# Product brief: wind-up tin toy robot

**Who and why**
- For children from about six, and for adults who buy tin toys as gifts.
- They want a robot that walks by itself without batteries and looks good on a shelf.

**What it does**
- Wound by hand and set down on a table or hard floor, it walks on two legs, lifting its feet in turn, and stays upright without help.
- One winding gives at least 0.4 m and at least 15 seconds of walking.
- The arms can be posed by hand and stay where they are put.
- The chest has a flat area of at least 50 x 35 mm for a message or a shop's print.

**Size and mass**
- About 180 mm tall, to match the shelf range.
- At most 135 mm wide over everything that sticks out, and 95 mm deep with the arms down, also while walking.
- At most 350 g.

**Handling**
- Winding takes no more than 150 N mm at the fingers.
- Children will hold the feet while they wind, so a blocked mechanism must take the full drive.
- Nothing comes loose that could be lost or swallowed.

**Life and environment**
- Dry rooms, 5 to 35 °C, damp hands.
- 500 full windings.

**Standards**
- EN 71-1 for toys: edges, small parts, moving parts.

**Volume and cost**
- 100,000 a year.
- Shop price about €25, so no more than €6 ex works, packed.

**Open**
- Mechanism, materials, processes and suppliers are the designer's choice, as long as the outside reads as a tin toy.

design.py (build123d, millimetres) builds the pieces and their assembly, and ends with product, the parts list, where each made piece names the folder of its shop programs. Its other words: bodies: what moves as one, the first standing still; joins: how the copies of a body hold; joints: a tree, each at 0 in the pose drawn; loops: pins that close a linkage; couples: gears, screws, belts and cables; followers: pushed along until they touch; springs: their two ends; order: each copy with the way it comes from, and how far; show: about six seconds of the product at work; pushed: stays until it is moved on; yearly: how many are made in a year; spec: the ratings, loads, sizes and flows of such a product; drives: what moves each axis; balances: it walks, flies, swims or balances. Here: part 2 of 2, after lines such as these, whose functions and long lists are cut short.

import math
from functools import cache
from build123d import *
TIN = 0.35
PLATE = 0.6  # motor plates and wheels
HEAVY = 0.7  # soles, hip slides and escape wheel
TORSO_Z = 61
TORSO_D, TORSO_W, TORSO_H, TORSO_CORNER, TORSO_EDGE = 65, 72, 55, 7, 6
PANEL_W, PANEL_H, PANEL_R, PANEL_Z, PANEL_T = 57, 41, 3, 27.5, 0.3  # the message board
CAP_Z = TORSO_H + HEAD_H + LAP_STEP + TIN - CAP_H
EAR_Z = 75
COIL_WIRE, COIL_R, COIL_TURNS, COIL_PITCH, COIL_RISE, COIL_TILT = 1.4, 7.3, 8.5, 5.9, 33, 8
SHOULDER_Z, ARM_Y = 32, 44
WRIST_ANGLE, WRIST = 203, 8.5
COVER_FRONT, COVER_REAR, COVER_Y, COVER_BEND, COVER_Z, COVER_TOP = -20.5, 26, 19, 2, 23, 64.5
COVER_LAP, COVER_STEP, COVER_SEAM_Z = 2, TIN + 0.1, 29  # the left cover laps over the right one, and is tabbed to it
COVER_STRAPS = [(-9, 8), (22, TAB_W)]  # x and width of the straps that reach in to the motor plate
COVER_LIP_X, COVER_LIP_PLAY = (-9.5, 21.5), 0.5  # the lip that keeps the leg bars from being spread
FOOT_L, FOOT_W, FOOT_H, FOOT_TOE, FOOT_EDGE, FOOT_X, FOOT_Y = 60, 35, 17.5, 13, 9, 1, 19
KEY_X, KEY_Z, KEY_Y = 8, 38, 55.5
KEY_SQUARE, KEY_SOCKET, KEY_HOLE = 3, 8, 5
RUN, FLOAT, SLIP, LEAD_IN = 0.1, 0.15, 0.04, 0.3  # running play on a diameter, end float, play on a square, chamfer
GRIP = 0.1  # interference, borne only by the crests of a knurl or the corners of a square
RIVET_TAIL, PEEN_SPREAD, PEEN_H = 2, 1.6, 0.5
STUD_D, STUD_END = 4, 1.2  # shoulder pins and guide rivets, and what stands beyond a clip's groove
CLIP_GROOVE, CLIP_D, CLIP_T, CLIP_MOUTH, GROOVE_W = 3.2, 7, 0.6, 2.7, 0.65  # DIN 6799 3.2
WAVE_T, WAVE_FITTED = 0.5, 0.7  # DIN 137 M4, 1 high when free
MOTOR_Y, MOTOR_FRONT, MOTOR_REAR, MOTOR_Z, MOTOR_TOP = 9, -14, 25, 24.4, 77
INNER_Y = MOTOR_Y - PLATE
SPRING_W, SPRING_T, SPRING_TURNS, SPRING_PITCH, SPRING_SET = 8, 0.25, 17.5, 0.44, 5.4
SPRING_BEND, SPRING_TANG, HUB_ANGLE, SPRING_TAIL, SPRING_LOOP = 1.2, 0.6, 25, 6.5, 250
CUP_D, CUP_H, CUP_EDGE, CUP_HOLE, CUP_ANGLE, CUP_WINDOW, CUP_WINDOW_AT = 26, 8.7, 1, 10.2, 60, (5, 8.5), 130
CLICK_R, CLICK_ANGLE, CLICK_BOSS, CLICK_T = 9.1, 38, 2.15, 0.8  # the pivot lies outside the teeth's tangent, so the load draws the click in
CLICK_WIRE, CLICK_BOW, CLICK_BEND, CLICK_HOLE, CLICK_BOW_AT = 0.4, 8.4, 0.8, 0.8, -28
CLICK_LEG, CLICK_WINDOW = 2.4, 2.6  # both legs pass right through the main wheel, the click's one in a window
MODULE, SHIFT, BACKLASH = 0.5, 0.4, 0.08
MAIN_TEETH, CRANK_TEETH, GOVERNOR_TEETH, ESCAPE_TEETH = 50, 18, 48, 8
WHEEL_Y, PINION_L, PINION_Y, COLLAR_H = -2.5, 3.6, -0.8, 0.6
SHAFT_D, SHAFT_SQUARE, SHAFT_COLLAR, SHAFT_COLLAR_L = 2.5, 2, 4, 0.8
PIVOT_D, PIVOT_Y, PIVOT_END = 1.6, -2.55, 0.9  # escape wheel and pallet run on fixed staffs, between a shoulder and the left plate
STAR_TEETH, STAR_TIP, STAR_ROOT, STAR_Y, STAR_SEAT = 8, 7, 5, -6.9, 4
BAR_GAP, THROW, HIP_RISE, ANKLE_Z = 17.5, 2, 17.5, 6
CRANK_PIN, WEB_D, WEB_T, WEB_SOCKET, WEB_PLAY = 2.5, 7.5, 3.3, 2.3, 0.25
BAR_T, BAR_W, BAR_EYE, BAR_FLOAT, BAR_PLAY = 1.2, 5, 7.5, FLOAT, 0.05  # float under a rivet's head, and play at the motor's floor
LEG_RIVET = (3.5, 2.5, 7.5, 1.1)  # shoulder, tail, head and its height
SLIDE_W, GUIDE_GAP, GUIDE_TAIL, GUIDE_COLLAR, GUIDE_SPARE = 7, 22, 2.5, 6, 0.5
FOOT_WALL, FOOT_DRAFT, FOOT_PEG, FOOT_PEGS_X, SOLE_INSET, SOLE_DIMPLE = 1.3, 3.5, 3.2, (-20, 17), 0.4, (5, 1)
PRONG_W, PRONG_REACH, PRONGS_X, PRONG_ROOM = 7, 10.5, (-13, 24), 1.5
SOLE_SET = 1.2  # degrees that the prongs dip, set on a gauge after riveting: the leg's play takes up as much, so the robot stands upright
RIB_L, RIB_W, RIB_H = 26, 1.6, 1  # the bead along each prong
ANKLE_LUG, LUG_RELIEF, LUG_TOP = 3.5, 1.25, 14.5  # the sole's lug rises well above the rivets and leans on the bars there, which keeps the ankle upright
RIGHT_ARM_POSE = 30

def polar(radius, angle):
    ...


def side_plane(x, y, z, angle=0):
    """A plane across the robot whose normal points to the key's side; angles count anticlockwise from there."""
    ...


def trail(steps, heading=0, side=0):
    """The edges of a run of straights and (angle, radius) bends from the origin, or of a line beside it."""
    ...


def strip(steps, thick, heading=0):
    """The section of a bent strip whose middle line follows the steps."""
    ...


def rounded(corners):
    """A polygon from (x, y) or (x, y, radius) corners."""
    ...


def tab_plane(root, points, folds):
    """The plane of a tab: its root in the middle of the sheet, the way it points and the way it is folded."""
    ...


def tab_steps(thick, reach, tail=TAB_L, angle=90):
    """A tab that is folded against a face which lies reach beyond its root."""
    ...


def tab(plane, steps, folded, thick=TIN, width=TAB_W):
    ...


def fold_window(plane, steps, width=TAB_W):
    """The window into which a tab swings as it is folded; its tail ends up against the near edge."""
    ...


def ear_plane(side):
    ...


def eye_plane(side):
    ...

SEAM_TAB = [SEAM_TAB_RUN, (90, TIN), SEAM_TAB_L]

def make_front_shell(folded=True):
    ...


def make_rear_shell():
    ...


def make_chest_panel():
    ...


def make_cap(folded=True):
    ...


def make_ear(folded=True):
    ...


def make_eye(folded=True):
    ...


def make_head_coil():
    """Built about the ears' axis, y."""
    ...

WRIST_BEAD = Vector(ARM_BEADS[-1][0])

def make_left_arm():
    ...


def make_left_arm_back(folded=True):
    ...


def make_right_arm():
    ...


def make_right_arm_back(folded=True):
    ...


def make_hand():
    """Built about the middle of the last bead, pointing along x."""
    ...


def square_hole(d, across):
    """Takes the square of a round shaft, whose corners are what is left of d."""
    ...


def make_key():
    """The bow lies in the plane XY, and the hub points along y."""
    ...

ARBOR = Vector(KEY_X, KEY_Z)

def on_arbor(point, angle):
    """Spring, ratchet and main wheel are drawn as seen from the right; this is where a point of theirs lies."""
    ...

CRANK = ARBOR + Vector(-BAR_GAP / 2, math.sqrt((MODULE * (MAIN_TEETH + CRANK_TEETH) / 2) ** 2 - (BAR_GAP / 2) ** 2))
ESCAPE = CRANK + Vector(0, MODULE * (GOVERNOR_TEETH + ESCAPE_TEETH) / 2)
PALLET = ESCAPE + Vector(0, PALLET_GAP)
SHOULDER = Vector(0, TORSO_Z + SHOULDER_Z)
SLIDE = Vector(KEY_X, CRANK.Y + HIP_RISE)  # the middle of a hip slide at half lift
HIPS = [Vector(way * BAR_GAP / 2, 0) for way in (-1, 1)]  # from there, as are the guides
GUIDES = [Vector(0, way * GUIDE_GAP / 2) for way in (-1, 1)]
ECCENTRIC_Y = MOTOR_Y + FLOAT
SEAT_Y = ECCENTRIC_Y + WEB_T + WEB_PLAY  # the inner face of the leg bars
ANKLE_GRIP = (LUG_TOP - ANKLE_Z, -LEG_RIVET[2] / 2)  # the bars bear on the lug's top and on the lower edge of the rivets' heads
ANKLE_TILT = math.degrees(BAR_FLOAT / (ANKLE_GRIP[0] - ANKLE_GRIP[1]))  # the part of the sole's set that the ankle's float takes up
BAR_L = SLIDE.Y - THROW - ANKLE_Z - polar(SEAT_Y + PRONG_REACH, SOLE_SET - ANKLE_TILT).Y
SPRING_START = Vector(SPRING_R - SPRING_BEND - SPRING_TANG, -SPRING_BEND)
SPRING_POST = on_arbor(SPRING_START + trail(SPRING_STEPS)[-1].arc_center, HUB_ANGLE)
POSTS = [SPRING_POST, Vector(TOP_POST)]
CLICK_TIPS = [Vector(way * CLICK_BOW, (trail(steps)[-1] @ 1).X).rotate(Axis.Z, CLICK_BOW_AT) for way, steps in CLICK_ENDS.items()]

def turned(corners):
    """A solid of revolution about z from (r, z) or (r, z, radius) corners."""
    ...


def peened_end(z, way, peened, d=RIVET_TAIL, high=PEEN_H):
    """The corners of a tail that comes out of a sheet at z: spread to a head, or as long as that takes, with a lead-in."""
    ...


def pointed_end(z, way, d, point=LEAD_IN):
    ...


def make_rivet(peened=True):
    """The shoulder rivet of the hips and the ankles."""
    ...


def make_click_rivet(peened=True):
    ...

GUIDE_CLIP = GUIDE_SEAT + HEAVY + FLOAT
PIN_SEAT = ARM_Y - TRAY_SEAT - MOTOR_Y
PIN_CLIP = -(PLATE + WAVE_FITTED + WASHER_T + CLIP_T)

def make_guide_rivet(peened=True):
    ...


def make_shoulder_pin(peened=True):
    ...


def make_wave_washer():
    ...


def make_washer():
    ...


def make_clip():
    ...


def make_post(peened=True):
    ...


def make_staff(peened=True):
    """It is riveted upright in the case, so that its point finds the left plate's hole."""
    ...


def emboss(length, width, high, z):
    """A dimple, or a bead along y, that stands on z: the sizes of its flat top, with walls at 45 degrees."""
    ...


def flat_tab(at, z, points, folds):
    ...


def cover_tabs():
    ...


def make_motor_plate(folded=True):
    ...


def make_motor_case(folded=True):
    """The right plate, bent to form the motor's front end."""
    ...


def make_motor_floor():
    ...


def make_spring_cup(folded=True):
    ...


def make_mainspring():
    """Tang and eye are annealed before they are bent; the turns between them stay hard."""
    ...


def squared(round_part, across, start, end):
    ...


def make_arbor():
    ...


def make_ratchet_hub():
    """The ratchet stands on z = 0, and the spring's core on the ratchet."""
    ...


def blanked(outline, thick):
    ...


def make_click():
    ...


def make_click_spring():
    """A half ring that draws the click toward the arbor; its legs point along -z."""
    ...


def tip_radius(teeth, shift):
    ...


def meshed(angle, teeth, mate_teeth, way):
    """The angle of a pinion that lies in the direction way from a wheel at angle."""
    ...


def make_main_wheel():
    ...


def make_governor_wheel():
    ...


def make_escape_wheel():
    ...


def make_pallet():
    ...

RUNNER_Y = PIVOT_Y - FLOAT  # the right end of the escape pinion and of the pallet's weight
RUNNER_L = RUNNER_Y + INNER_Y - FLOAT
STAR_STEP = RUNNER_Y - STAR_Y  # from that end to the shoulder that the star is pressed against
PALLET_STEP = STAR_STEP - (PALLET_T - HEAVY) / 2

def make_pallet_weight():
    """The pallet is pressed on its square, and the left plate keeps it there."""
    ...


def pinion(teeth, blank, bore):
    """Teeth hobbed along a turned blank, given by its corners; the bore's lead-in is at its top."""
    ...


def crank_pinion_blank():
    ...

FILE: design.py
def make_crank_pinion():
    return pinion(CRANK_TEETH, crank_pinion_blank(), SHAFT_D)


def escape_pinion_blank():
    """The star is pressed on the stubs of the teeth, which grip like a knurl, and the left plate keeps it there."""
    return [*((tip_radius(ESCAPE_TEETH, SHIFT), z) for z in (0, STAR_STEP)), (STAR_SEAT / 2, STAR_STEP), *pointed_end(RUNNER_L, 1, STAR_SEAT)[:2]]


def make_escape_pinion():
    return pinion(ESCAPE_TEETH, escape_pinion_blank(), PIVOT_D + RUN)


SHAFT_END = ECCENTRIC_Y + WEB_SOCKET - RUN
GOVERNOR_Y = PINION_Y - PINION_L - SHAFT_COLLAR_L
SHAFT_KNURLS = [(-PINION_Y, PINION_L - PINION_Y), (-GOVERNOR_Y, PLATE + COLLAR_H - GOVERNOR_Y)]  # pinion and governor wheel stop on the collar between these


def crankshaft_corners():
    (start, right), (left, end), r, crest = *SHAFT_KNURLS, SHAFT_D / 2, (SHAFT_D + GRIP) / 2
    middle = [(r, start - LEAD_IN), (crest, start), (crest, right), (SHAFT_COLLAR / 2, right), (SHAFT_COLLAR / 2, left), (crest, left), (crest, end), (r, end + LEAD_IN)]
    return pointed_end(-SHAFT_END, -1, SHAFT_D, 0.5)[::-1] + middle + pointed_end(SHAFT_END, 1, SHAFT_D, 0.5)


def make_crankshaft():
    """The squares at its ends set the two eccentrics half a turn apart, and their shoulders set its end float."""
    shaft = turned(crankshaft_corners())
    for way in (-1, 1):
        shaft = squared(shaft, SHAFT_SQUARE, way * ECCENTRIC_Y, way * SHAFT_END)
    return shaft


def eccentric_socket():
    return square_hole(SHAFT_D - GRIP, SHAFT_SQUARE)


ECCENTRIC_L = WEB_T + WEB_PLAY + BAR_T + 2 * LEAD_IN


def make_eccentric():
    """A web with a blind square socket, and a small crank pin that overhangs the shaft's end."""
    with BuildPart() as eccentric:
        with BuildSketch():
            with Locations((THROW / 2, 0)):
                Circle(WEB_D / 2)
        extrude(amount=WEB_T)
        with Locations((THROW, 0)):
            add(turned([(0, WEB_T), (CRANK_PIN / 2, WEB_T), *pointed_end(ECCENTRIC_L, 1, CRANK_PIN)]))
        extrude(eccentric_socket(), amount=WEB_SOCKET, mode=Mode.SUBTRACT)
    return eccentric.part


# ---------------------------------------------------------------- legs and feet

def bar_outline():
    """The hip at the origin, crank pin and ankle straight below; the rear bar's crank hole stays empty."""
    with BuildSketch() as bar:
        with Locations((0, -BAR_L / 2)):
            Rectangle(BAR_W, BAR_L)
        with Locations((0, 0), (0, -BAR_L)):
            Circle(BAR_EYE / 2)
        with Locations((0, -HIP_RISE)):
            Circle((BAR_EYE - LEG_RIVET[0] + CRANK_PIN) / 2)
        fillet([v for v in bar.vertices() if abs(abs(v.X) - BAR_W / 2) < 0.01], 2)
        for z, d in ((0, LEG_RIVET[0]), (-HIP_RISE, CRANK_PIN), (-BAR_L, LEG_RIVET[0])):
            with Locations((0, z)):
                Circle((d + RUN) / 2, mode=Mode.SUBTRACT)
    return bar.sketch


def make_leg_bar():
    return blanked(bar_outline(), BAR_T)


def slide_outline():
    """A cross: the bars hang on its arms, and its slots run on the guide rivets."""
    travel = 2 * THROW + GUIDE_SPARE
    with BuildSketch() as slide:
        SlotCenterToCenter(BAR_GAP, BAR_EYE)
        SlotCenterToCenter(GUIDE_GAP + travel, SLIDE_W, rotation=90)
        fillet([v for v in slide.vertices() if abs(v.X) < SLIDE_W and abs(v.Y) < BAR_EYE], 1)
        with Locations(*HIPS):
            Circle((LEG_RIVET[1] + RUN) / 2, mode=Mode.SUBTRACT)
        with Locations(*GUIDES):
            SlotCenterToCenter(travel, STUD_D + RUN, rotation=90, mode=Mode.SUBTRACT)
    return slide.sketch


def make_hip_slide():
    return blanked(slide_outline(), HEAVY)


COVER_SIDE_TOP, COVER_X, COVER_WALL, COVER_FOLD = TORSO_Z + 2, (COVER_FRONT + COVER_REAR) / 2, COVER_Y - TIN / 2, 2 * TIN
COVER_STRAP = [COVER_TOP - COVER_FOLD - COVER_SIDE_TOP, (90, COVER_FOLD), COVER_WALL - COVER_FOLD - MOTOR_Y]
COVER_LIP = [0.5, (90, COVER_FOLD), COVER_WALL - COVER_FOLD - SEAT_Y - BAR_T - COVER_LIP_PLAY]
COVER_LIP_ROOT, COVER_RELIEF = COVER_Z + TIN / 2 + COVER_FOLD + COVER_LIP[0], 1
COVER_TAB = tab_steps(TIN, PLATE)


def cover_half(side):
    """From the middle of the left (-1) or right (1) cover round to its seam."""
    return [(COVER_REAR - COVER_FRONT - TIN) / 2 - COVER_STEP * (side > 0) - COVER_BEND, (-90, COVER_BEND), COVER_WALL - COVER_BEND + COVER_LAP]


def cover_seam_tabs():
    return [flat_tab((x, COVER_SEAM_Z), -COVER_LAP, (0, 0, -1), (way, 0, 0)) for x, way in ((COVER_FRONT + TIN / 2, 1), (COVER_REAR - TIN / 2, -1))]


def leg_cover(side, folded):
    """Drawn on the left of the motor plates. The key's stem passes the left hole, and an anvil backs the arbor through the right one."""
    lip_x, lip_w = sum(COVER_LIP_X) / 2, COVER_LIP_X[1] - COVER_LIP_X[0]
    with BuildPart() as cover:
        with BuildSketch(Plane.XZ.offset(-COVER_Z)):
            with Locations((COVER_X, COVER_WALL)):
                add(strip(cover_half(side), TIN))
            mirror(about=Plane.YZ.offset(COVER_X))
        extrude(amount=COVER_Z - COVER_SIDE_TOP)
        with BuildSketch(Plane.XY.offset(COVER_WALL)):
            with Locations((lip_x, COVER_LIP_ROOT)):
                Rectangle(lip_w + 2 * COVER_RELIEF, COVER_Z, align=(Align.CENTER, Align.MAX))
            with Locations(ARBOR):
                Circle(KEY_HOLE / 2)
        extrude(amount=TIN, both=True, mode=Mode.SUBTRACT)
        add(tab(flat_tab((lip_x, COVER_LIP_ROOT), COVER_WALL, (0, -1, 0), (0, 0, -1)), COVER_LIP, True, TIN, lip_w))
        add([tab(flat_tab((x, COVER_SIDE_TOP), COVER_WALL, (0, 1, 0), (0, 0, -1)), COVER_STRAP, True, TIN, width) for x, width in COVER_STRAPS])
        add([tab(p, COVER_TAB, folded) for p in cover_tabs()])
    return cover.part


def make_left_leg_cover(folded=True):
    with BuildPart() as cover:
        add(leg_cover(-1, folded))
        add([tab(p, SEAM_TAB, folded) for p in cover_seam_tabs()])
    return cover.part


def make_right_leg_cover(folded=True):
    with BuildPart() as cover:
        mirror(leg_cover(1, folded), about=Plane.XY)
        add([fold_window(p, SEAM_TAB) for p in cover_seam_tabs()], mode=Mode.SUBTRACT)
    return cover.part


ANKLES_X = [(SLIDE + hip).X - FOOT_X for hip in HIPS]
ANKLE_Y = FOOT_Y - SEAT_Y + HEAVY / 2  # the middle of the sole's upright lug, from the foot's middle
SOLE_BEND, SOLE_HOLE = 1.5 * HEAVY, RIVET_TAIL + 2 * RUN
SOLE_ROOT = Vector(sum(ANKLES_X) / 2, ANKLE_Y - SOLE_BEND - 1, HEAVY / 2)
SOLE_LUG = [1, (90 + SOLE_SET, SOLE_BEND), LUG_TOP - SOLE_BEND - HEAVY / 2]
LUG_PLANE = tab_plane(SOLE_ROOT, (0, 1, 0), (0, 0, 1))
ANKLE = LUG_PLANE.from_local_coords(trail([*SOLE_LUG[:2], SOLE_LUG[2] - LUG_TOP + ANKLE_Z])[-1] @ 1)  # in the lug, between its rivets
SOLE_LUG_W = BAR_GAP + 2 * ANKLE_LUG
SOLE_EDGE = FOOT_Y - PRONG_REACH - PRONG_ROOM  # the other foot's prongs pass inboard of this
RIB_Y = FOOT_Y + PRONG_REACH - PRONG_W / 2 - RIB_L / 2


def sole_outline():
    """The left sole without its lug; the prongs reach past the robot's middle."""
    reach = FOOT_Y + PRONG_REACH
    with BuildSketch() as sole:
        RectangleRounded(FOOT_L - 2 * SOLE_INSET, FOOT_W - 2 * SOLE_INSET, FOOT_TOE - SOLE_INSET)
        split(bisect_by=Plane.XZ.offset(-SOLE_EDGE))
        with Locations((SOLE_ROOT.X, SOLE_ROOT.Y)):
            Rectangle(SOLE_LUG_W + 2 * LUG_RELIEF, FOOT_W, align=(Align.CENTER, Align.MIN), mode=Mode.SUBTRACT)
        with Locations(*((x, reach / 2 - 1) for x in PRONGS_X)):
            SlotOverall(reach + 2, PRONG_W, rotation=90)
        fillet([v for v in sole.vertices() if abs(v.Y - SOLE_EDGE) < 0.01], 0.6)
    return sole.sketch


def make_left_sole():
    with BuildPart() as sole:
        add(blanked(sole_outline(), HEAVY))
        add(tab(LUG_PLANE, SOLE_LUG, True, HEAVY, SOLE_LUG_W))
        with BuildSketch(Plane(ANKLE, x_dir=(1, 0, 0), z_dir=Vector(0, 1, 0).rotate(Axis.X, SOLE_SET))):
            with Locations(*HIPS):
                Circle((LEG_RIVET[1] + RUN) / 2)
        extrude(amount=HEAVY, both=True, mode=Mode.SUBTRACT)
        for places, length, width, high in (([(x, 0) for x in FOOT_PEGS_X], SOLE_DIMPLE[0], *SOLE_DIMPLE), ([(x, RIB_Y) for x in PRONGS_X], RIB_L, RIB_W, RIB_H)):
            with Locations(*places):
                add(emboss(length, width, high, HEAVY))
                add(emboss(length, width, high, 0), mode=Mode.SUBTRACT)
        with Locations(*((x, 0) for x in FOOT_PEGS_X)):
            Cylinder(SOLE_HOLE / 2, 10, mode=Mode.SUBTRACT)
    return sole.part


def foot_form(inset):
    with BuildPart() as form:
        with BuildSketch(Plane.XY.offset(HEAVY)):
            RectangleRounded(FOOT_L - 2 * inset, FOOT_W - 2 * inset, FOOT_TOE - inset)
        extrude(amount=FOOT_H - HEAVY - inset, taper=FOOT_DRAFT)
        fillet(form.faces().sort_by(Axis.Z)[-1].edges(), FOOT_EDGE - inset)
    return form.part


def foot_slot():
    """The way of the leg bars through the instep; they lean outward by the sole's set."""
    lean = (FOOT_H - ANKLE.Z) * math.tan(math.radians(SOLE_SET))
    with BuildPart() as cut:
        with BuildSketch(Plane.XY.offset(FOOT_H - FOOT_EDGE)):
            with Locations((sum(ANKLES_X) / 2, ANKLE.Y - (HEAVY + BAR_T + BAR_FLOAT) / 2 - lean)):
                SlotOverall(BAR_GAP + BAR_EYE + 2, BAR_T + 1)
        extrude(amount=FOOT_EDGE + 1, taper=1)
    return cut.part


def foot_rebate():
    """The inner skirt is cut back to clear the other foot's prongs"""
    top = HEAVY + RIB_H + 2 * THROW + PRONG_ROOM
    with BuildPart() as cut:
        with BuildSketch(Plane.YZ):
            add(rounded([(SOLE_EDGE - 1, 0), (FOOT_W, 0), (FOOT_W, top), (SOLE_EDGE, top, 1.5)]))
        extrude(amount=FOOT_L, both=True)
    return cut.part


def make_left_foot(staked=True):
    seat = HEAVY + SOLE_DIMPLE[1]
    with BuildPart() as foot:
        add(foot_form(0))
        add(foot_form(FOOT_WALL), mode=Mode.SUBTRACT)
        with Locations(*((x, 0) for x in FOOT_PEGS_X)):
            add(turned([(0, FOOT_H - 1), (FOOT_PEG / 2 + 0.2, FOOT_H - 1), (FOOT_PEG / 2, seat), (RIVET_TAIL / 2, seat), *peened_end(seat - HEAVY, -1, staked, high=0.7)]))
        add([foot_slot(), foot_rebate()], mode=Mode.SUBTRACT)
    return foot.part


def other_foot(piece):
    with BuildPart() as other:
        mirror(piece, about=Plane.XZ)
    return other.part


def make_right_sole():
    return other_foot(make_left_sole())


def make_right_foot(staked=True):
    return other_foot(make_left_foot(staked))


# ---------------------------------------------------------------- assembly

def at(place, y, angle=0, side=-1):
    """Sets a piece across the robot with its z toward the left (-1) or the right (1)."""
    return side_plane(place.X, y, place.Y, angle).location * Rot(0 if side < 0 else 180, 0, 0)


WHEEL_ANGLE = HUB_ANGLE + 180 - CLICK_ANGLE
CLICK_PIN = ARBOR + polar(CLICK_R, WHEEL_ANGLE)
SPRING_Y = INNER_Y - 2 * RUN - SPRING_W / 2
BAR_Y = SEAT_Y + (BAR_T + BAR_FLOAT) / 2
LIFT = {side: Vector(0, side * THROW) for side in (-1, 1)}  # the left foot stands, the right one passes
STAR_ANGLE = 90 + 180 / STAR_TEETH  # a gap faces the pallet

if __name__ == "__main__":
    body, motor = Pos(0, 0, TORSO_Z), side_plane(0, 0, 0).location
    arms = {side: at(SHOULDER, side * ARM_Y, RIGHT_ARM_POSE * (side > 0)) for side in (-1, 1)}
    pins = {side: at(SHOULDER, side * MOTOR_Y, 180, side) for side in (-1, 1)}
    grips = {side: Pos(0, side * SEAT_Y, (SLIDE + LIFT[side]).Y - BAR_L + sum(ANKLE_GRIP) / 2) for side in (-1, 1)}
    ankles = {side: grip * Rot(-side * ANKLE_TILT, 0, 0) * grip.inverse() for side, grip in grips.items()}  # weight tips each foot through its float
    feet = {side: ankles[side] * Pos(FOOT_X, side * (SEAT_Y - HEAVY / 2), (SLIDE + LIFT[side]).Y - BAR_L) * Rot(side * SOLE_SET, 0, 0) * Pos(0, side * ANKLE.Y, -ANKLE.Z) for side in (-1, 1)}
    hips = [(side, SLIDE + LIFT[side] + hip) for side in (-1, 1) for hip in HIPS]
    guides = [at(SLIDE + guide, side * MOTOR_Y, -90, side) for side in (-1, 1) for guide in GUIDES]
    ear, eye, hand, pin, post, staff = make_ear(), make_eye(), make_hand(), make_shoulder_pin(), make_post(), make_staff()
    wave_washer, washer, clip = make_wave_washer(), make_washer(), make_clip()
    rivet, guide_rivet, eccentric, slide, bar = make_rivet(), make_guide_rivet(), make_eccentric(), make_hip_slide(), make_leg_bar()
    assembly = Compound(children=[
        body * make_front_shell(),  # Front shell-1
        body * make_rear_shell(),  # Rear shell-1
        body * Plane((-TORSO_D / 2, 0, PANEL_Z), x_dir=(0, -1, 0), z_dir=(-1, 0, 0)).location * make_chest_panel(),  # Chest panel-1
        body * Pos(0, 0, CAP_Z) * make_cap(),  # Cap-1
        *[body * ear_plane(side).location * ear for side in (-1, 1)],  # Ear
        *[body * eye_plane(side).location * eye for side in (-1, 1)],  # Eye
        body * Pos(0, 0, EAR_Z) * Rot(0, -COIL_TILT, 0) * make_head_coil(),  # Head coil-1
        arms[-1] * make_left_arm(),  # Left arm-1
        arms[-1] * make_left_arm_back(),  # Left arm back-1
        arms[1] * make_right_arm(),  # Right arm-1
        arms[1] * make_right_arm_back(),  # Right arm back-1
        *[arms[side] * Pos(WRIST_BEAD) * Rot(0, 0, WRIST_ANGLE) * Rot(90 + 90 * side, 0, 0) * hand for side in (-1, 1)],  # Hand
        *[pins[side] * pin for side in (-1, 1)],  # Shoulder pin
        *[pins[side] * Pos(0, 0, PIN_SEAT + TIN) * washer for side in (-1, 1)],  # Arm washer
        *[pins[side] * Pos(0, 0, -PLATE - WAVE_FITTED) * wave_washer for side in (-1, 1)],  # Wave washer
        *[pins[side] * Pos(0, 0, PIN_CLIP + CLIP_T) * washer for side in (-1, 1)],  # Thrust washer
        *[pins[side] * Pos(0, 0, z) * clip for side in (-1, 1) for z in (0, PIN_CLIP)],  # Shoulder clip
        motor * make_left_leg_cover(),  # Left leg cover-1
        motor * make_right_leg_cover(),  # Right leg cover-1
        motor * make_motor_case(),  # Motor case-1
        motor * make_motor_plate(),  # Motor plate-1
        Pos(0, 0, MOTOR_Z - PLATE) * make_motor_floor(),  # Motor floor-1
        *[at(place, 0) * post for place in POSTS],  # Post
        at(ARBOR, INNER_Y, CUP_ANGLE) * make_spring_cup(),  # Spring cup-1
        at(ARBOR, SPRING_Y, HUB_ANGLE, 1) * make_mainspring(),  # Mainspring-1
        at(ARBOR, 0) * make_arbor(),  # Arbor-1
        at(ARBOR, WHEEL_Y + RUN, HUB_ANGLE, 1) * make_ratchet_hub(),  # Ratchet hub-1
        Pos(KEY_X, -KEY_Y, KEY_Z) * make_key(),  # Key-1
        at(ARBOR, WHEEL_Y - PLATE, WHEEL_ANGLE, 1) * make_main_wheel(),  # Main wheel-1
        at(ARBOR, WHEEL_Y + RUN, WHEEL_ANGLE, 1) * make_click(),  # Click-1
        at(ARBOR, WHEEL_Y + RUN + CLICK_T + CLICK_BEND, WHEEL_ANGLE - CLICK_BOW_AT, 1) * make_click_spring(),  # Click spring-1
        at(CLICK_PIN, WHEEL_Y, side=1) * make_click_rivet(),  # Click rivet-1
        at(CRANK, 0) * make_crankshaft(),  # Crankshaft-1
        at(CRANK, PINION_Y, meshed(WHEEL_ANGLE, MAIN_TEETH, CRANK_TEETH, CRANK - ARBOR)) * make_crank_pinion(),  # Crank pinion-1
        at(CRANK, GOVERNOR_Y) * make_governor_wheel(),  # Governor wheel-1
        *[at(place, 0) * staff for place in (ESCAPE, PALLET)],  # Staff
        at(ESCAPE, RUNNER_Y, meshed(0, GOVERNOR_TEETH, ESCAPE_TEETH, ESCAPE - CRANK)) * make_escape_pinion(),  # Escape pinion-1
        at(ESCAPE, STAR_Y, STAR_ANGLE) * make_escape_wheel(),  # Escape wheel-1
        at(PALLET, RUNNER_Y - PALLET_STEP, 90) * make_pallet(),  # Pallet-1
        at(PALLET, RUNNER_Y, 90) * make_pallet_weight(),  # Pallet weight-1
        *[at(CRANK, side * ECCENTRIC_Y, 90 * side, side) * eccentric for side in (-1, 1)],  # Eccentric
        *[place * guide_rivet for place in guides],  # Guide rivet
        *[place * Pos(0, 0, GUIDE_CLIP) * clip for place in guides],  # Guide clip
        *[at(SLIDE + LIFT[side], side * (SEAT_Y - HEAVY), side=side) * slide for side in (-1, 1)],  # Hip slide
        *[at(place, side * BAR_Y + BAR_T / 2) * bar for side, place in hips],  # Leg bar
        *[at(place, side * SEAT_Y, side=side) * rivet for side, place in hips],  # Hip rivet
        *[ankles[side] * at(place - Vector(0, BAR_L), side * SEAT_Y, side=side) * rivet for side, place in hips],  # Ankle rivet
        feet[-1] * make_left_sole(),  # Left sole-1
        feet[1] * make_right_sole(),  # Right sole-1
        feet[-1] * make_left_foot(),  # Left foot-1
        feet[1] * make_right_foot(),  # Right foot-1
    ])


def spot(place, y=0):
    return [round(place.X, 3), y, round(place.Y, 3)]


def made(folder, material, finish, **words):
    return {"folder": folder, "material": material, "finish": finish, **words}


def hinge(name, on, moves, place, y=0, axis=(0, 1, 0), **words):
    return {"name": name, "type": "hinge", "on": on, "moves": moves, "at": spot(place, y), "axis": axis, **words}


def put(copies, way=None, travel=30, **words):
    return {"put": copies if isinstance(copies, list) else [copies], **({"from": way, "travel": travel} if way else {}), **words}


SHEET, WIRE = "steel DC01", "cold-heading steel C10C"
# Tinplate is printed flat, before it is pressed
LIGHT_BLUE, BLACK, DEEP_BLUE = "#0aa3d2 paint", "#15171c paint", "#0b6cc0 plastic"
LEFT, RIGHT, UP, DOWN, FRONT, REAR = (0, -1, 0), (0, 1, 0), (0, 0, 1), (0, 0, -1), (-1, 0, 0), (1, 0, 0)
SIDES = [("Left", -1, 1, "Motor plate-1"), ("Right", 1, 2, "Motor case-1")]  # name, side, copy number, motor plate
CLICK_TIP_Y = WHEEL_Y + RUN + CLICK_T - CLICK_LEG


def pair(name, n):
    """The two copies on one side."""
    return [f"{name}-{2 * n - 1}", f"{name}-{2 * n}"]


def leg_joints(name, side):
    leg, middle = name.lower(), SLIDE + LIFT[side]
    lift = [way * (THROW + GUIDE_SPARE / 2) - LIFT[side].Y for way in (-1, 1)]
    return [
        {"name": f"{leg} hip", "type": "slide", "on": "frame", "moves": f"{leg} hip", "at": spot(middle, side * (SEAT_Y - HEAVY / 2)), "axis": UP, "range": lift},
        hinge(f"{leg} front bar", f"{leg} hip", f"{leg} front bar", middle + HIPS[0], side * BAR_Y),
        hinge(f"{leg} rear bar", f"{leg} hip", f"{leg} rear bar", middle + HIPS[1], side * BAR_Y),
        hinge(f"{leg} ankle", f"{leg} front bar", f"{leg} foot", middle + HIPS[0] - Vector(0, BAR_L), side * BAR_Y),
    ]


def leg_loops(name, side):
    leg = name.lower()
    return [
        {"between": [f"{leg} front bar", "crank"], "at": spot(CRANK + LIFT[side], side * BAR_Y), "axis": RIGHT},
        {"between": [f"{leg} rear bar", f"{leg} foot"], "at": spot(SLIDE + LIFT[side] + HIPS[1] - Vector(0, BAR_L), side * BAR_Y), "axis": RIGHT},
    ]


def side_groups(name, side, n, plate):
    """Leg, arm and motor plate are each riveted or crimped up aside, where the press reaches both faces."""
    out, inward = (0, side, 0), (0, -side, 0)
    foot = [put(f"{name} sole-1"), put(pair("Leg bar", n), UP, 60), put(pair("Ankle rivet", n), out, 10), put(f"{name} foot-1", UP, 80)]
    arm = [put(f"{name} arm back-1"), put(f"Shoulder pin-{n}", inward, 10), put(f"Arm washer-{n}", out, 15), put(f"Hand-{n}", out), put(f"{name} arm-1", out)]
    return [
        {"group": f"{name} leg", "steps": [*foot, put(f"Hip slide-{n}", inward, 10), put(pair("Hip rivet", n), out, 10)]},
        {"group": f"{name} arm", "steps": arm},
        {"group": f"{name} side", "steps": [put(plate), put(pair("Guide rivet", n), out, 10)]},
    ]


def leg_steps(name, side, n, _):
    return [put(f"Eccentric-{n}", (0, side, 0), 10), put(f"@{name} leg", (0, side, 0), 70), put(pair("Guide clip", n), UP, 8)]


def arm_steps(name, side, n, _):
    """Clips and washers go on through the open back, a clip on each side of the motor plate."""
    inward, (outer, inner) = (0, -side, 0), pair("Shoulder clip", n)
    return [put(f"@{name} arm", (0, side, 0), 40), put(outer, REAR, 15), put(f"Wave washer-{n}", inward, 5), put(f"Thrust washer-{n}", inward, 5), put(inner, REAR, 15)]


product = {
    "name": "Wind-up tin toy robot",
    "yearly": 100000,
    "pieces": {
        "Front shell": made("front_shell", SHEET, LIGHT_BLUE, set=True),
        "Rear shell": made("rear_shell", SHEET, LIGHT_BLUE),
        "Chest panel": made("chest_panel", "PVC", "#d2cbbf plastic"),
        "Cap": made("cap", SHEET, "#0a80dc paint", set=True),
        "Ear": made("ear", SHEET, "nickel", set=True),
        "Eye": made("eye", SHEET, "nickel", set=True),
        "Head coil": made("head_coil", "spring steel", "nickel", flexible=True),
        "Left arm": made("left_arm", SHEET, BLACK),
        "Right arm": made("right_arm", SHEET, BLACK),
        "Left arm back": made("left_arm_back", SHEET, BLACK, set=True),
        "Right arm back": made("right_arm_back", SHEET, BLACK, set=True),
        "Hand": made("hand", "ABS", "#ece72e plastic"),
        "Shoulder pin": made("shoulder_pin", WIRE, "zinc steel", set=True),
        "Arm washer": {"bought": "ISO7089 M4"},
        "Wave washer": {"bought": "DIN137 M4"},
        "Thrust washer": {"bought": "ISO7089 M4"},
        "Shoulder clip": {"bought": "DIN6799 3.2"},
        "Left leg cover": made("left_leg_cover", SHEET, LIGHT_BLUE, set=True),
        "Right leg cover": made("right_leg_cover", SHEET, LIGHT_BLUE, set=True),
        "Motor case": made("motor_case", SHEET, "zinc steel", set=True),
        "Motor plate": made("motor_plate", SHEET, "zinc steel", set=True),
        "Motor floor": made("motor_floor", SHEET, "zinc steel"),
        "Post": made("post", WIRE, "zinc steel", set=True),
        "Spring cup": made("spring_cup", SHEET, "zinc steel", set=True),
        "Mainspring": made("mainspring", "spring steel", "blackened steel", flexible=True),
        "Arbor": made("arbor", WIRE, "zinc steel"),
        "Ratchet hub": made("ratchet_hub", "sintered steel", "steel"),
        "Key": made("key", "zinc", "nickel"),
        "Main wheel": made("main_wheel", SHEET, "zinc steel"),
        "Click": made("click", SHEET, "blackened steel"),
        "Click spring": made("click_spring", "spring steel", "steel", flexible=True),
        "Crankshaft": made("crankshaft", WIRE, "steel"),
        "Crank pinion": made("crank_pinion", "brass C360", "brass"),
        "Governor wheel": made("governor_wheel", SHEET, "zinc steel"),
        "Staff": made("staff", WIRE, "steel", set=True),
        "Escape pinion": made("escape_pinion", "brass C360", "brass"),
        "Escape wheel": made("escape_wheel", SHEET, "zinc steel"),
        "Pallet": made("pallet", SHEET, "zinc steel"),
        "Pallet weight": made("pallet_weight", "sintered bronze", "bronze"),
        "Eccentric": made("eccentric", "sintered bronze", "bronze"),
        "Leg bar": made("leg_bar", SHEET, "zinc steel"),
        "Hip slide": made("hip_slide", SHEET, "zinc steel"),
        "Guide rivet": made("guide_rivet", "brass C260", "brass", set=True),
        "Guide clip": {"bought": "DIN6799 3.2"},
        "Hip rivet": made("rivet", "brass C260", "brass", set=True),
        "Ankle rivet": made("rivet", "brass C260", "brass", set=True),
        "Click rivet": made("click_rivet", "brass C260", "brass", set=True),
        "Left sole": made("left_sole", SHEET, "zinc steel"),
        "Right sole": made("right_sole", SHEET, "zinc steel"),
        "Left foot": made("left_foot", "ABS", DEEP_BLUE, set=True),
        "Right foot": made("right_foot", "ABS", DEEP_BLUE, set=True),
    },
    "bodies": {
        "frame": ["Front shell-1", "Motor case-1"],
        "main wheel": ["Main wheel-1", "Click rivet-1", "Click spring-1"],
        "arbor": ["Arbor-1", "Ratchet hub-1", "Key-1"],
        "click": ["Click-1"],
        "crank": ["Crankshaft-1", "Crank pinion-1", "Governor wheel-1", "Eccentric-1", "Eccentric-2"],
        "escape wheel": ["Escape pinion-1", "Escape wheel-1"],
        "pallet": ["Pallet weight-1", "Pallet-1"],
        **{f"{name.lower()} hip": [f"Hip slide-{n}", *pair("Hip rivet", n)] for name, _, n, _ in SIDES},
        **{f"{name.lower()} {end} bar": [bar] for name, _, n, _ in SIDES for end, bar in zip(("front", "rear"), pair("Leg bar", n))},
        **{f"{name.lower()} foot": [f"{name} sole-1", f"{name} foot-1", *pair("Ankle rivet", n)] for name, _, n, _ in SIDES},
        **{f"{name.lower()} arm": [f"{name} arm-1", f"{name} arm back-1", *(f"{piece}-{n}" for piece in ("Hand", "Shoulder pin", "Arm washer", "Thrust washer")), *pair("Shoulder clip", n)] for name, _, n, _ in SIDES},
    },
    "joins": [
        ["Front shell-1", "Rear shell-1", "stake"],
        ["Chest panel-1", "Front shell-1", "glue"],
        *[[copy, shell, "stake"] for copy in ("Cap-1", "Ear-1", "Ear-2") for shell in ("Front shell-1", "Rear shell-1")],
        *[[f"Eye-{n}", "Front shell-1", "stake"] for n in (1, 2)],
        *[[f"Shoulder pin-{n}", copy, "stake"] for name, _, n, _ in SIDES for copy in (f"{name} arm back-1", f"Arm washer-{n}")],
        *[[clip, f"Shoulder pin-{n}", "snap"] for n in (1, 2) for clip in pair("Shoulder clip", n)],
        *[[f"Guide clip-{n}", f"Guide rivet-{n}", "snap"] for n in (1, 2, 3, 4)],
        *[["Head coil-1", f"Ear-{n}", "clamp"] for n in (1, 2)],
        *[[f"{name} arm back-1", f"{name} arm-1", "crimp"] for name, *_ in SIDES],
        ["Motor case-1", "Motor plate-1", "stake"],
        *[[copy, "Motor case-1", "stake"] for copy in ("Spring cup-1", "Staff-1", "Staff-2")],
        *[[copy, plate, "stake"] for name, _, n, plate in SIDES for copy in ("Post-1", "Post-2", "Motor floor-1", f"{name} leg cover-1", *pair("Guide rivet", n))],
        *[[plate, shell, "stake"] for *_, plate in SIDES for shell in ("Front shell-1", "Rear shell-1")],
        ["Left leg cover-1", "Right leg cover-1", "stake"],
        *[[copy, f"{name} sole-1", "stake"] for name, _, n, _ in SIDES for copy in (f"{name} foot-1", *pair("Ankle rivet", n))],
        *[[copy, f"Hip slide-{n}", "stake"] for n in (1, 2) for copy in pair("Hip rivet", n)],
        ["Click rivet-1", "Main wheel-1", "stake"],
        *[[copy, "Arbor-1", "press"] for copy in ("Ratchet hub-1", "Key-1")],
        *[[copy, "Crankshaft-1", "press"] for copy in ("Crank pinion-1", "Governor wheel-1", "Eccentric-1", "Eccentric-2")],
        ["Escape wheel-1", "Escape pinion-1", "press"],
        ["Pallet-1", "Pallet weight-1", "press"],
    ],

    "joints": [
        hinge("run", "frame", "main wheel", ARBOR, WHEEL_Y - PLATE / 2),
        hinge("wind", "main wheel", "arbor", ARBOR, WHEEL_Y - PLATE / 2, LEFT),
        hinge("click", "main wheel", "click", CLICK_PIN, range=[0, 11]),
        hinge("crank", "frame", "crank", CRANK),
        hinge("escape wheel", "frame", "escape wheel", ESCAPE, RUNNER_Y - RUNNER_L / 2),
        hinge("pallet", "frame", "pallet", PALLET, RUNNER_Y - RUNNER_L / 2, range=[-8, 8]),
        *[joint for name, side, *_ in SIDES for joint in leg_joints(name, side)],
        # The key ends the left arm's range; in the last 5 degrees backward the elbow also stops the key from turning.
        hinge("left shoulder", "frame", "left arm", SHOULDER, -MOTOR_Y, range=[-10, 290], holds_by=["Wave washer-1", "Thrust washer-1"]),
        hinge("right shoulder", "frame", "right arm", SHOULDER, MOTOR_Y, holds_by=["Wave washer-2", "Thrust washer-2"]),
    ],
    "loops": [loop for name, side, *_ in SIDES for loop in leg_loops(name, side)],
    "couples": [
        {"follows": "crank", "drive": "run", "ratio": -MAIN_TEETH / CRANK_TEETH, "between": ["Crank pinion-1", "Main wheel-1"]},
        {"follows": "escape wheel", "drive": "crank", "ratio": -GOVERNOR_TEETH / ESCAPE_TEETH, "between": ["Escape pinion-1", "Governor wheel-1"]},
    ],
    "followers": [
        {"joint": "click", "between": ["Click-1", "Ratchet hub-1"], "toward": -1},
        {"joint": "pallet", "between": ["Pallet-1", "Escape wheel-1"], "pushed": True},
    ],
    "springs": [
        {"copy": "Mainspring-1", "from": ["frame", spot(SPRING_POST, SPRING_Y)], "to": ["arbor", spot(on_arbor(SPRING_START, HUB_ANGLE), SPRING_Y)]},
        {"copy": "Click spring-1", "from": ["main wheel", spot(on_arbor(CLICK_TIPS[1], WHEEL_ANGLE), CLICK_TIP_Y)], "to": ["click", spot(on_arbor(CLICK_TIPS[0], WHEEL_ANGLE), CLICK_TIP_Y)]},
    ],
    # No electrics and no cables: the mainspring is the only drive, and the crank and the governor follow its wheel.
    "drives": [{"joint": "run", "by": ["Spring cup-1", "Main wheel-1"], "rated": 0.059, "peak": 0.12, "speed": 150}],
    "balances": True,  # it walks; it has no control, and stands on the prongs of one sole
    "order": [
        *[group for side in SIDES for group in side_groups(*side)],
        {"group": "main wheel", "steps": [put("Main wheel-1"), put("Click-1", RIGHT, 10), put("Click rivet-1", RIGHT, 10), put("Click spring-1", RIGHT, 10)]},
        # The spring is pushed from its winder into the open cup, over the hub's cone, with its tang and the slot in view.
        {"group": "arbor", "steps": [put("Arbor-1"), put("@main wheel", RIGHT), put("Ratchet hub-1", RIGHT), put("Spring cup-1", RIGHT), put("Mainspring-1", RIGHT)]},
        {"group": "crank", "steps": [put("Crankshaft-1"), put("Crank pinion-1", RIGHT), put("Governor wheel-1", LEFT)]},
        {"group": "escape wheel", "steps": [put("Escape pinion-1"), put("Escape wheel-1", LEFT, 10)]},
        {"group": "pallet", "steps": [put("Pallet weight-1"), put("Pallet-1", LEFT, 10)]},
        {"group": "front", "steps": [put("Front shell-1"), put(["Eye-1", "Eye-2"], list(eye_plane(1).z_dir), 10)]},
        put("@Right side"),
        put(["Post-1", "Post-2", "Staff-1", "Staff-2"], LEFT),  # riveted in the case at once, so that they stand upright
        put("@arbor", LEFT),
        put("@crank", LEFT),
        put("@pallet", LEFT),
        put("@escape wheel", LEFT),
        put("@Left side", LEFT, 70),  # it takes the arbor first, then the crankshaft, and last the fixed tabs, posts and staffs
        put("Motor floor-1", DOWN, 10),
        *[step for side in SIDES for step in leg_steps(*side)],  # spring, teeth, pallet, pivots and slides then get light machine oil
        put("Right leg cover-1", RIGHT, 40),
        put("Left leg cover-1", LEFT, 70),
        put("@front", FRONT, 80),
        *[step for side in SIDES for step in arm_steps(*side)],
        put("Rear shell-1", REAR, 60),
        put("Chest panel-1", FRONT, 10),
        put("Ear-1", LEFT, 15),
        put("Ear-2", RIGHT, 15),
        put("Cap-1", UP),
        put("Head coil-1", UP, 40),
        put("Key-1", LEFT, 20),  # pressed on against an anvil in the right leg cover's hole
    ],
    "show": [
        {"move": {"wind": 540}, "seconds": 1.5},
        {"move": {"left shoulder": 60, "right shoulder": 90}, "seconds": 1},
        {"move": {"run": 500}, "seconds": 3.5, "steady": True},
    ],
    "spec": {
        "size": [None, None, 180],
        "grams": 275,
        "work": [{"drive": "run", "by": "spring", "out": "crank", "travel": 360 * MAIN_TEETH / CRANK_TEETH, "newtons": 6.4, "rated": 59}],  # N mm; the crank lifts its weight
    },
}
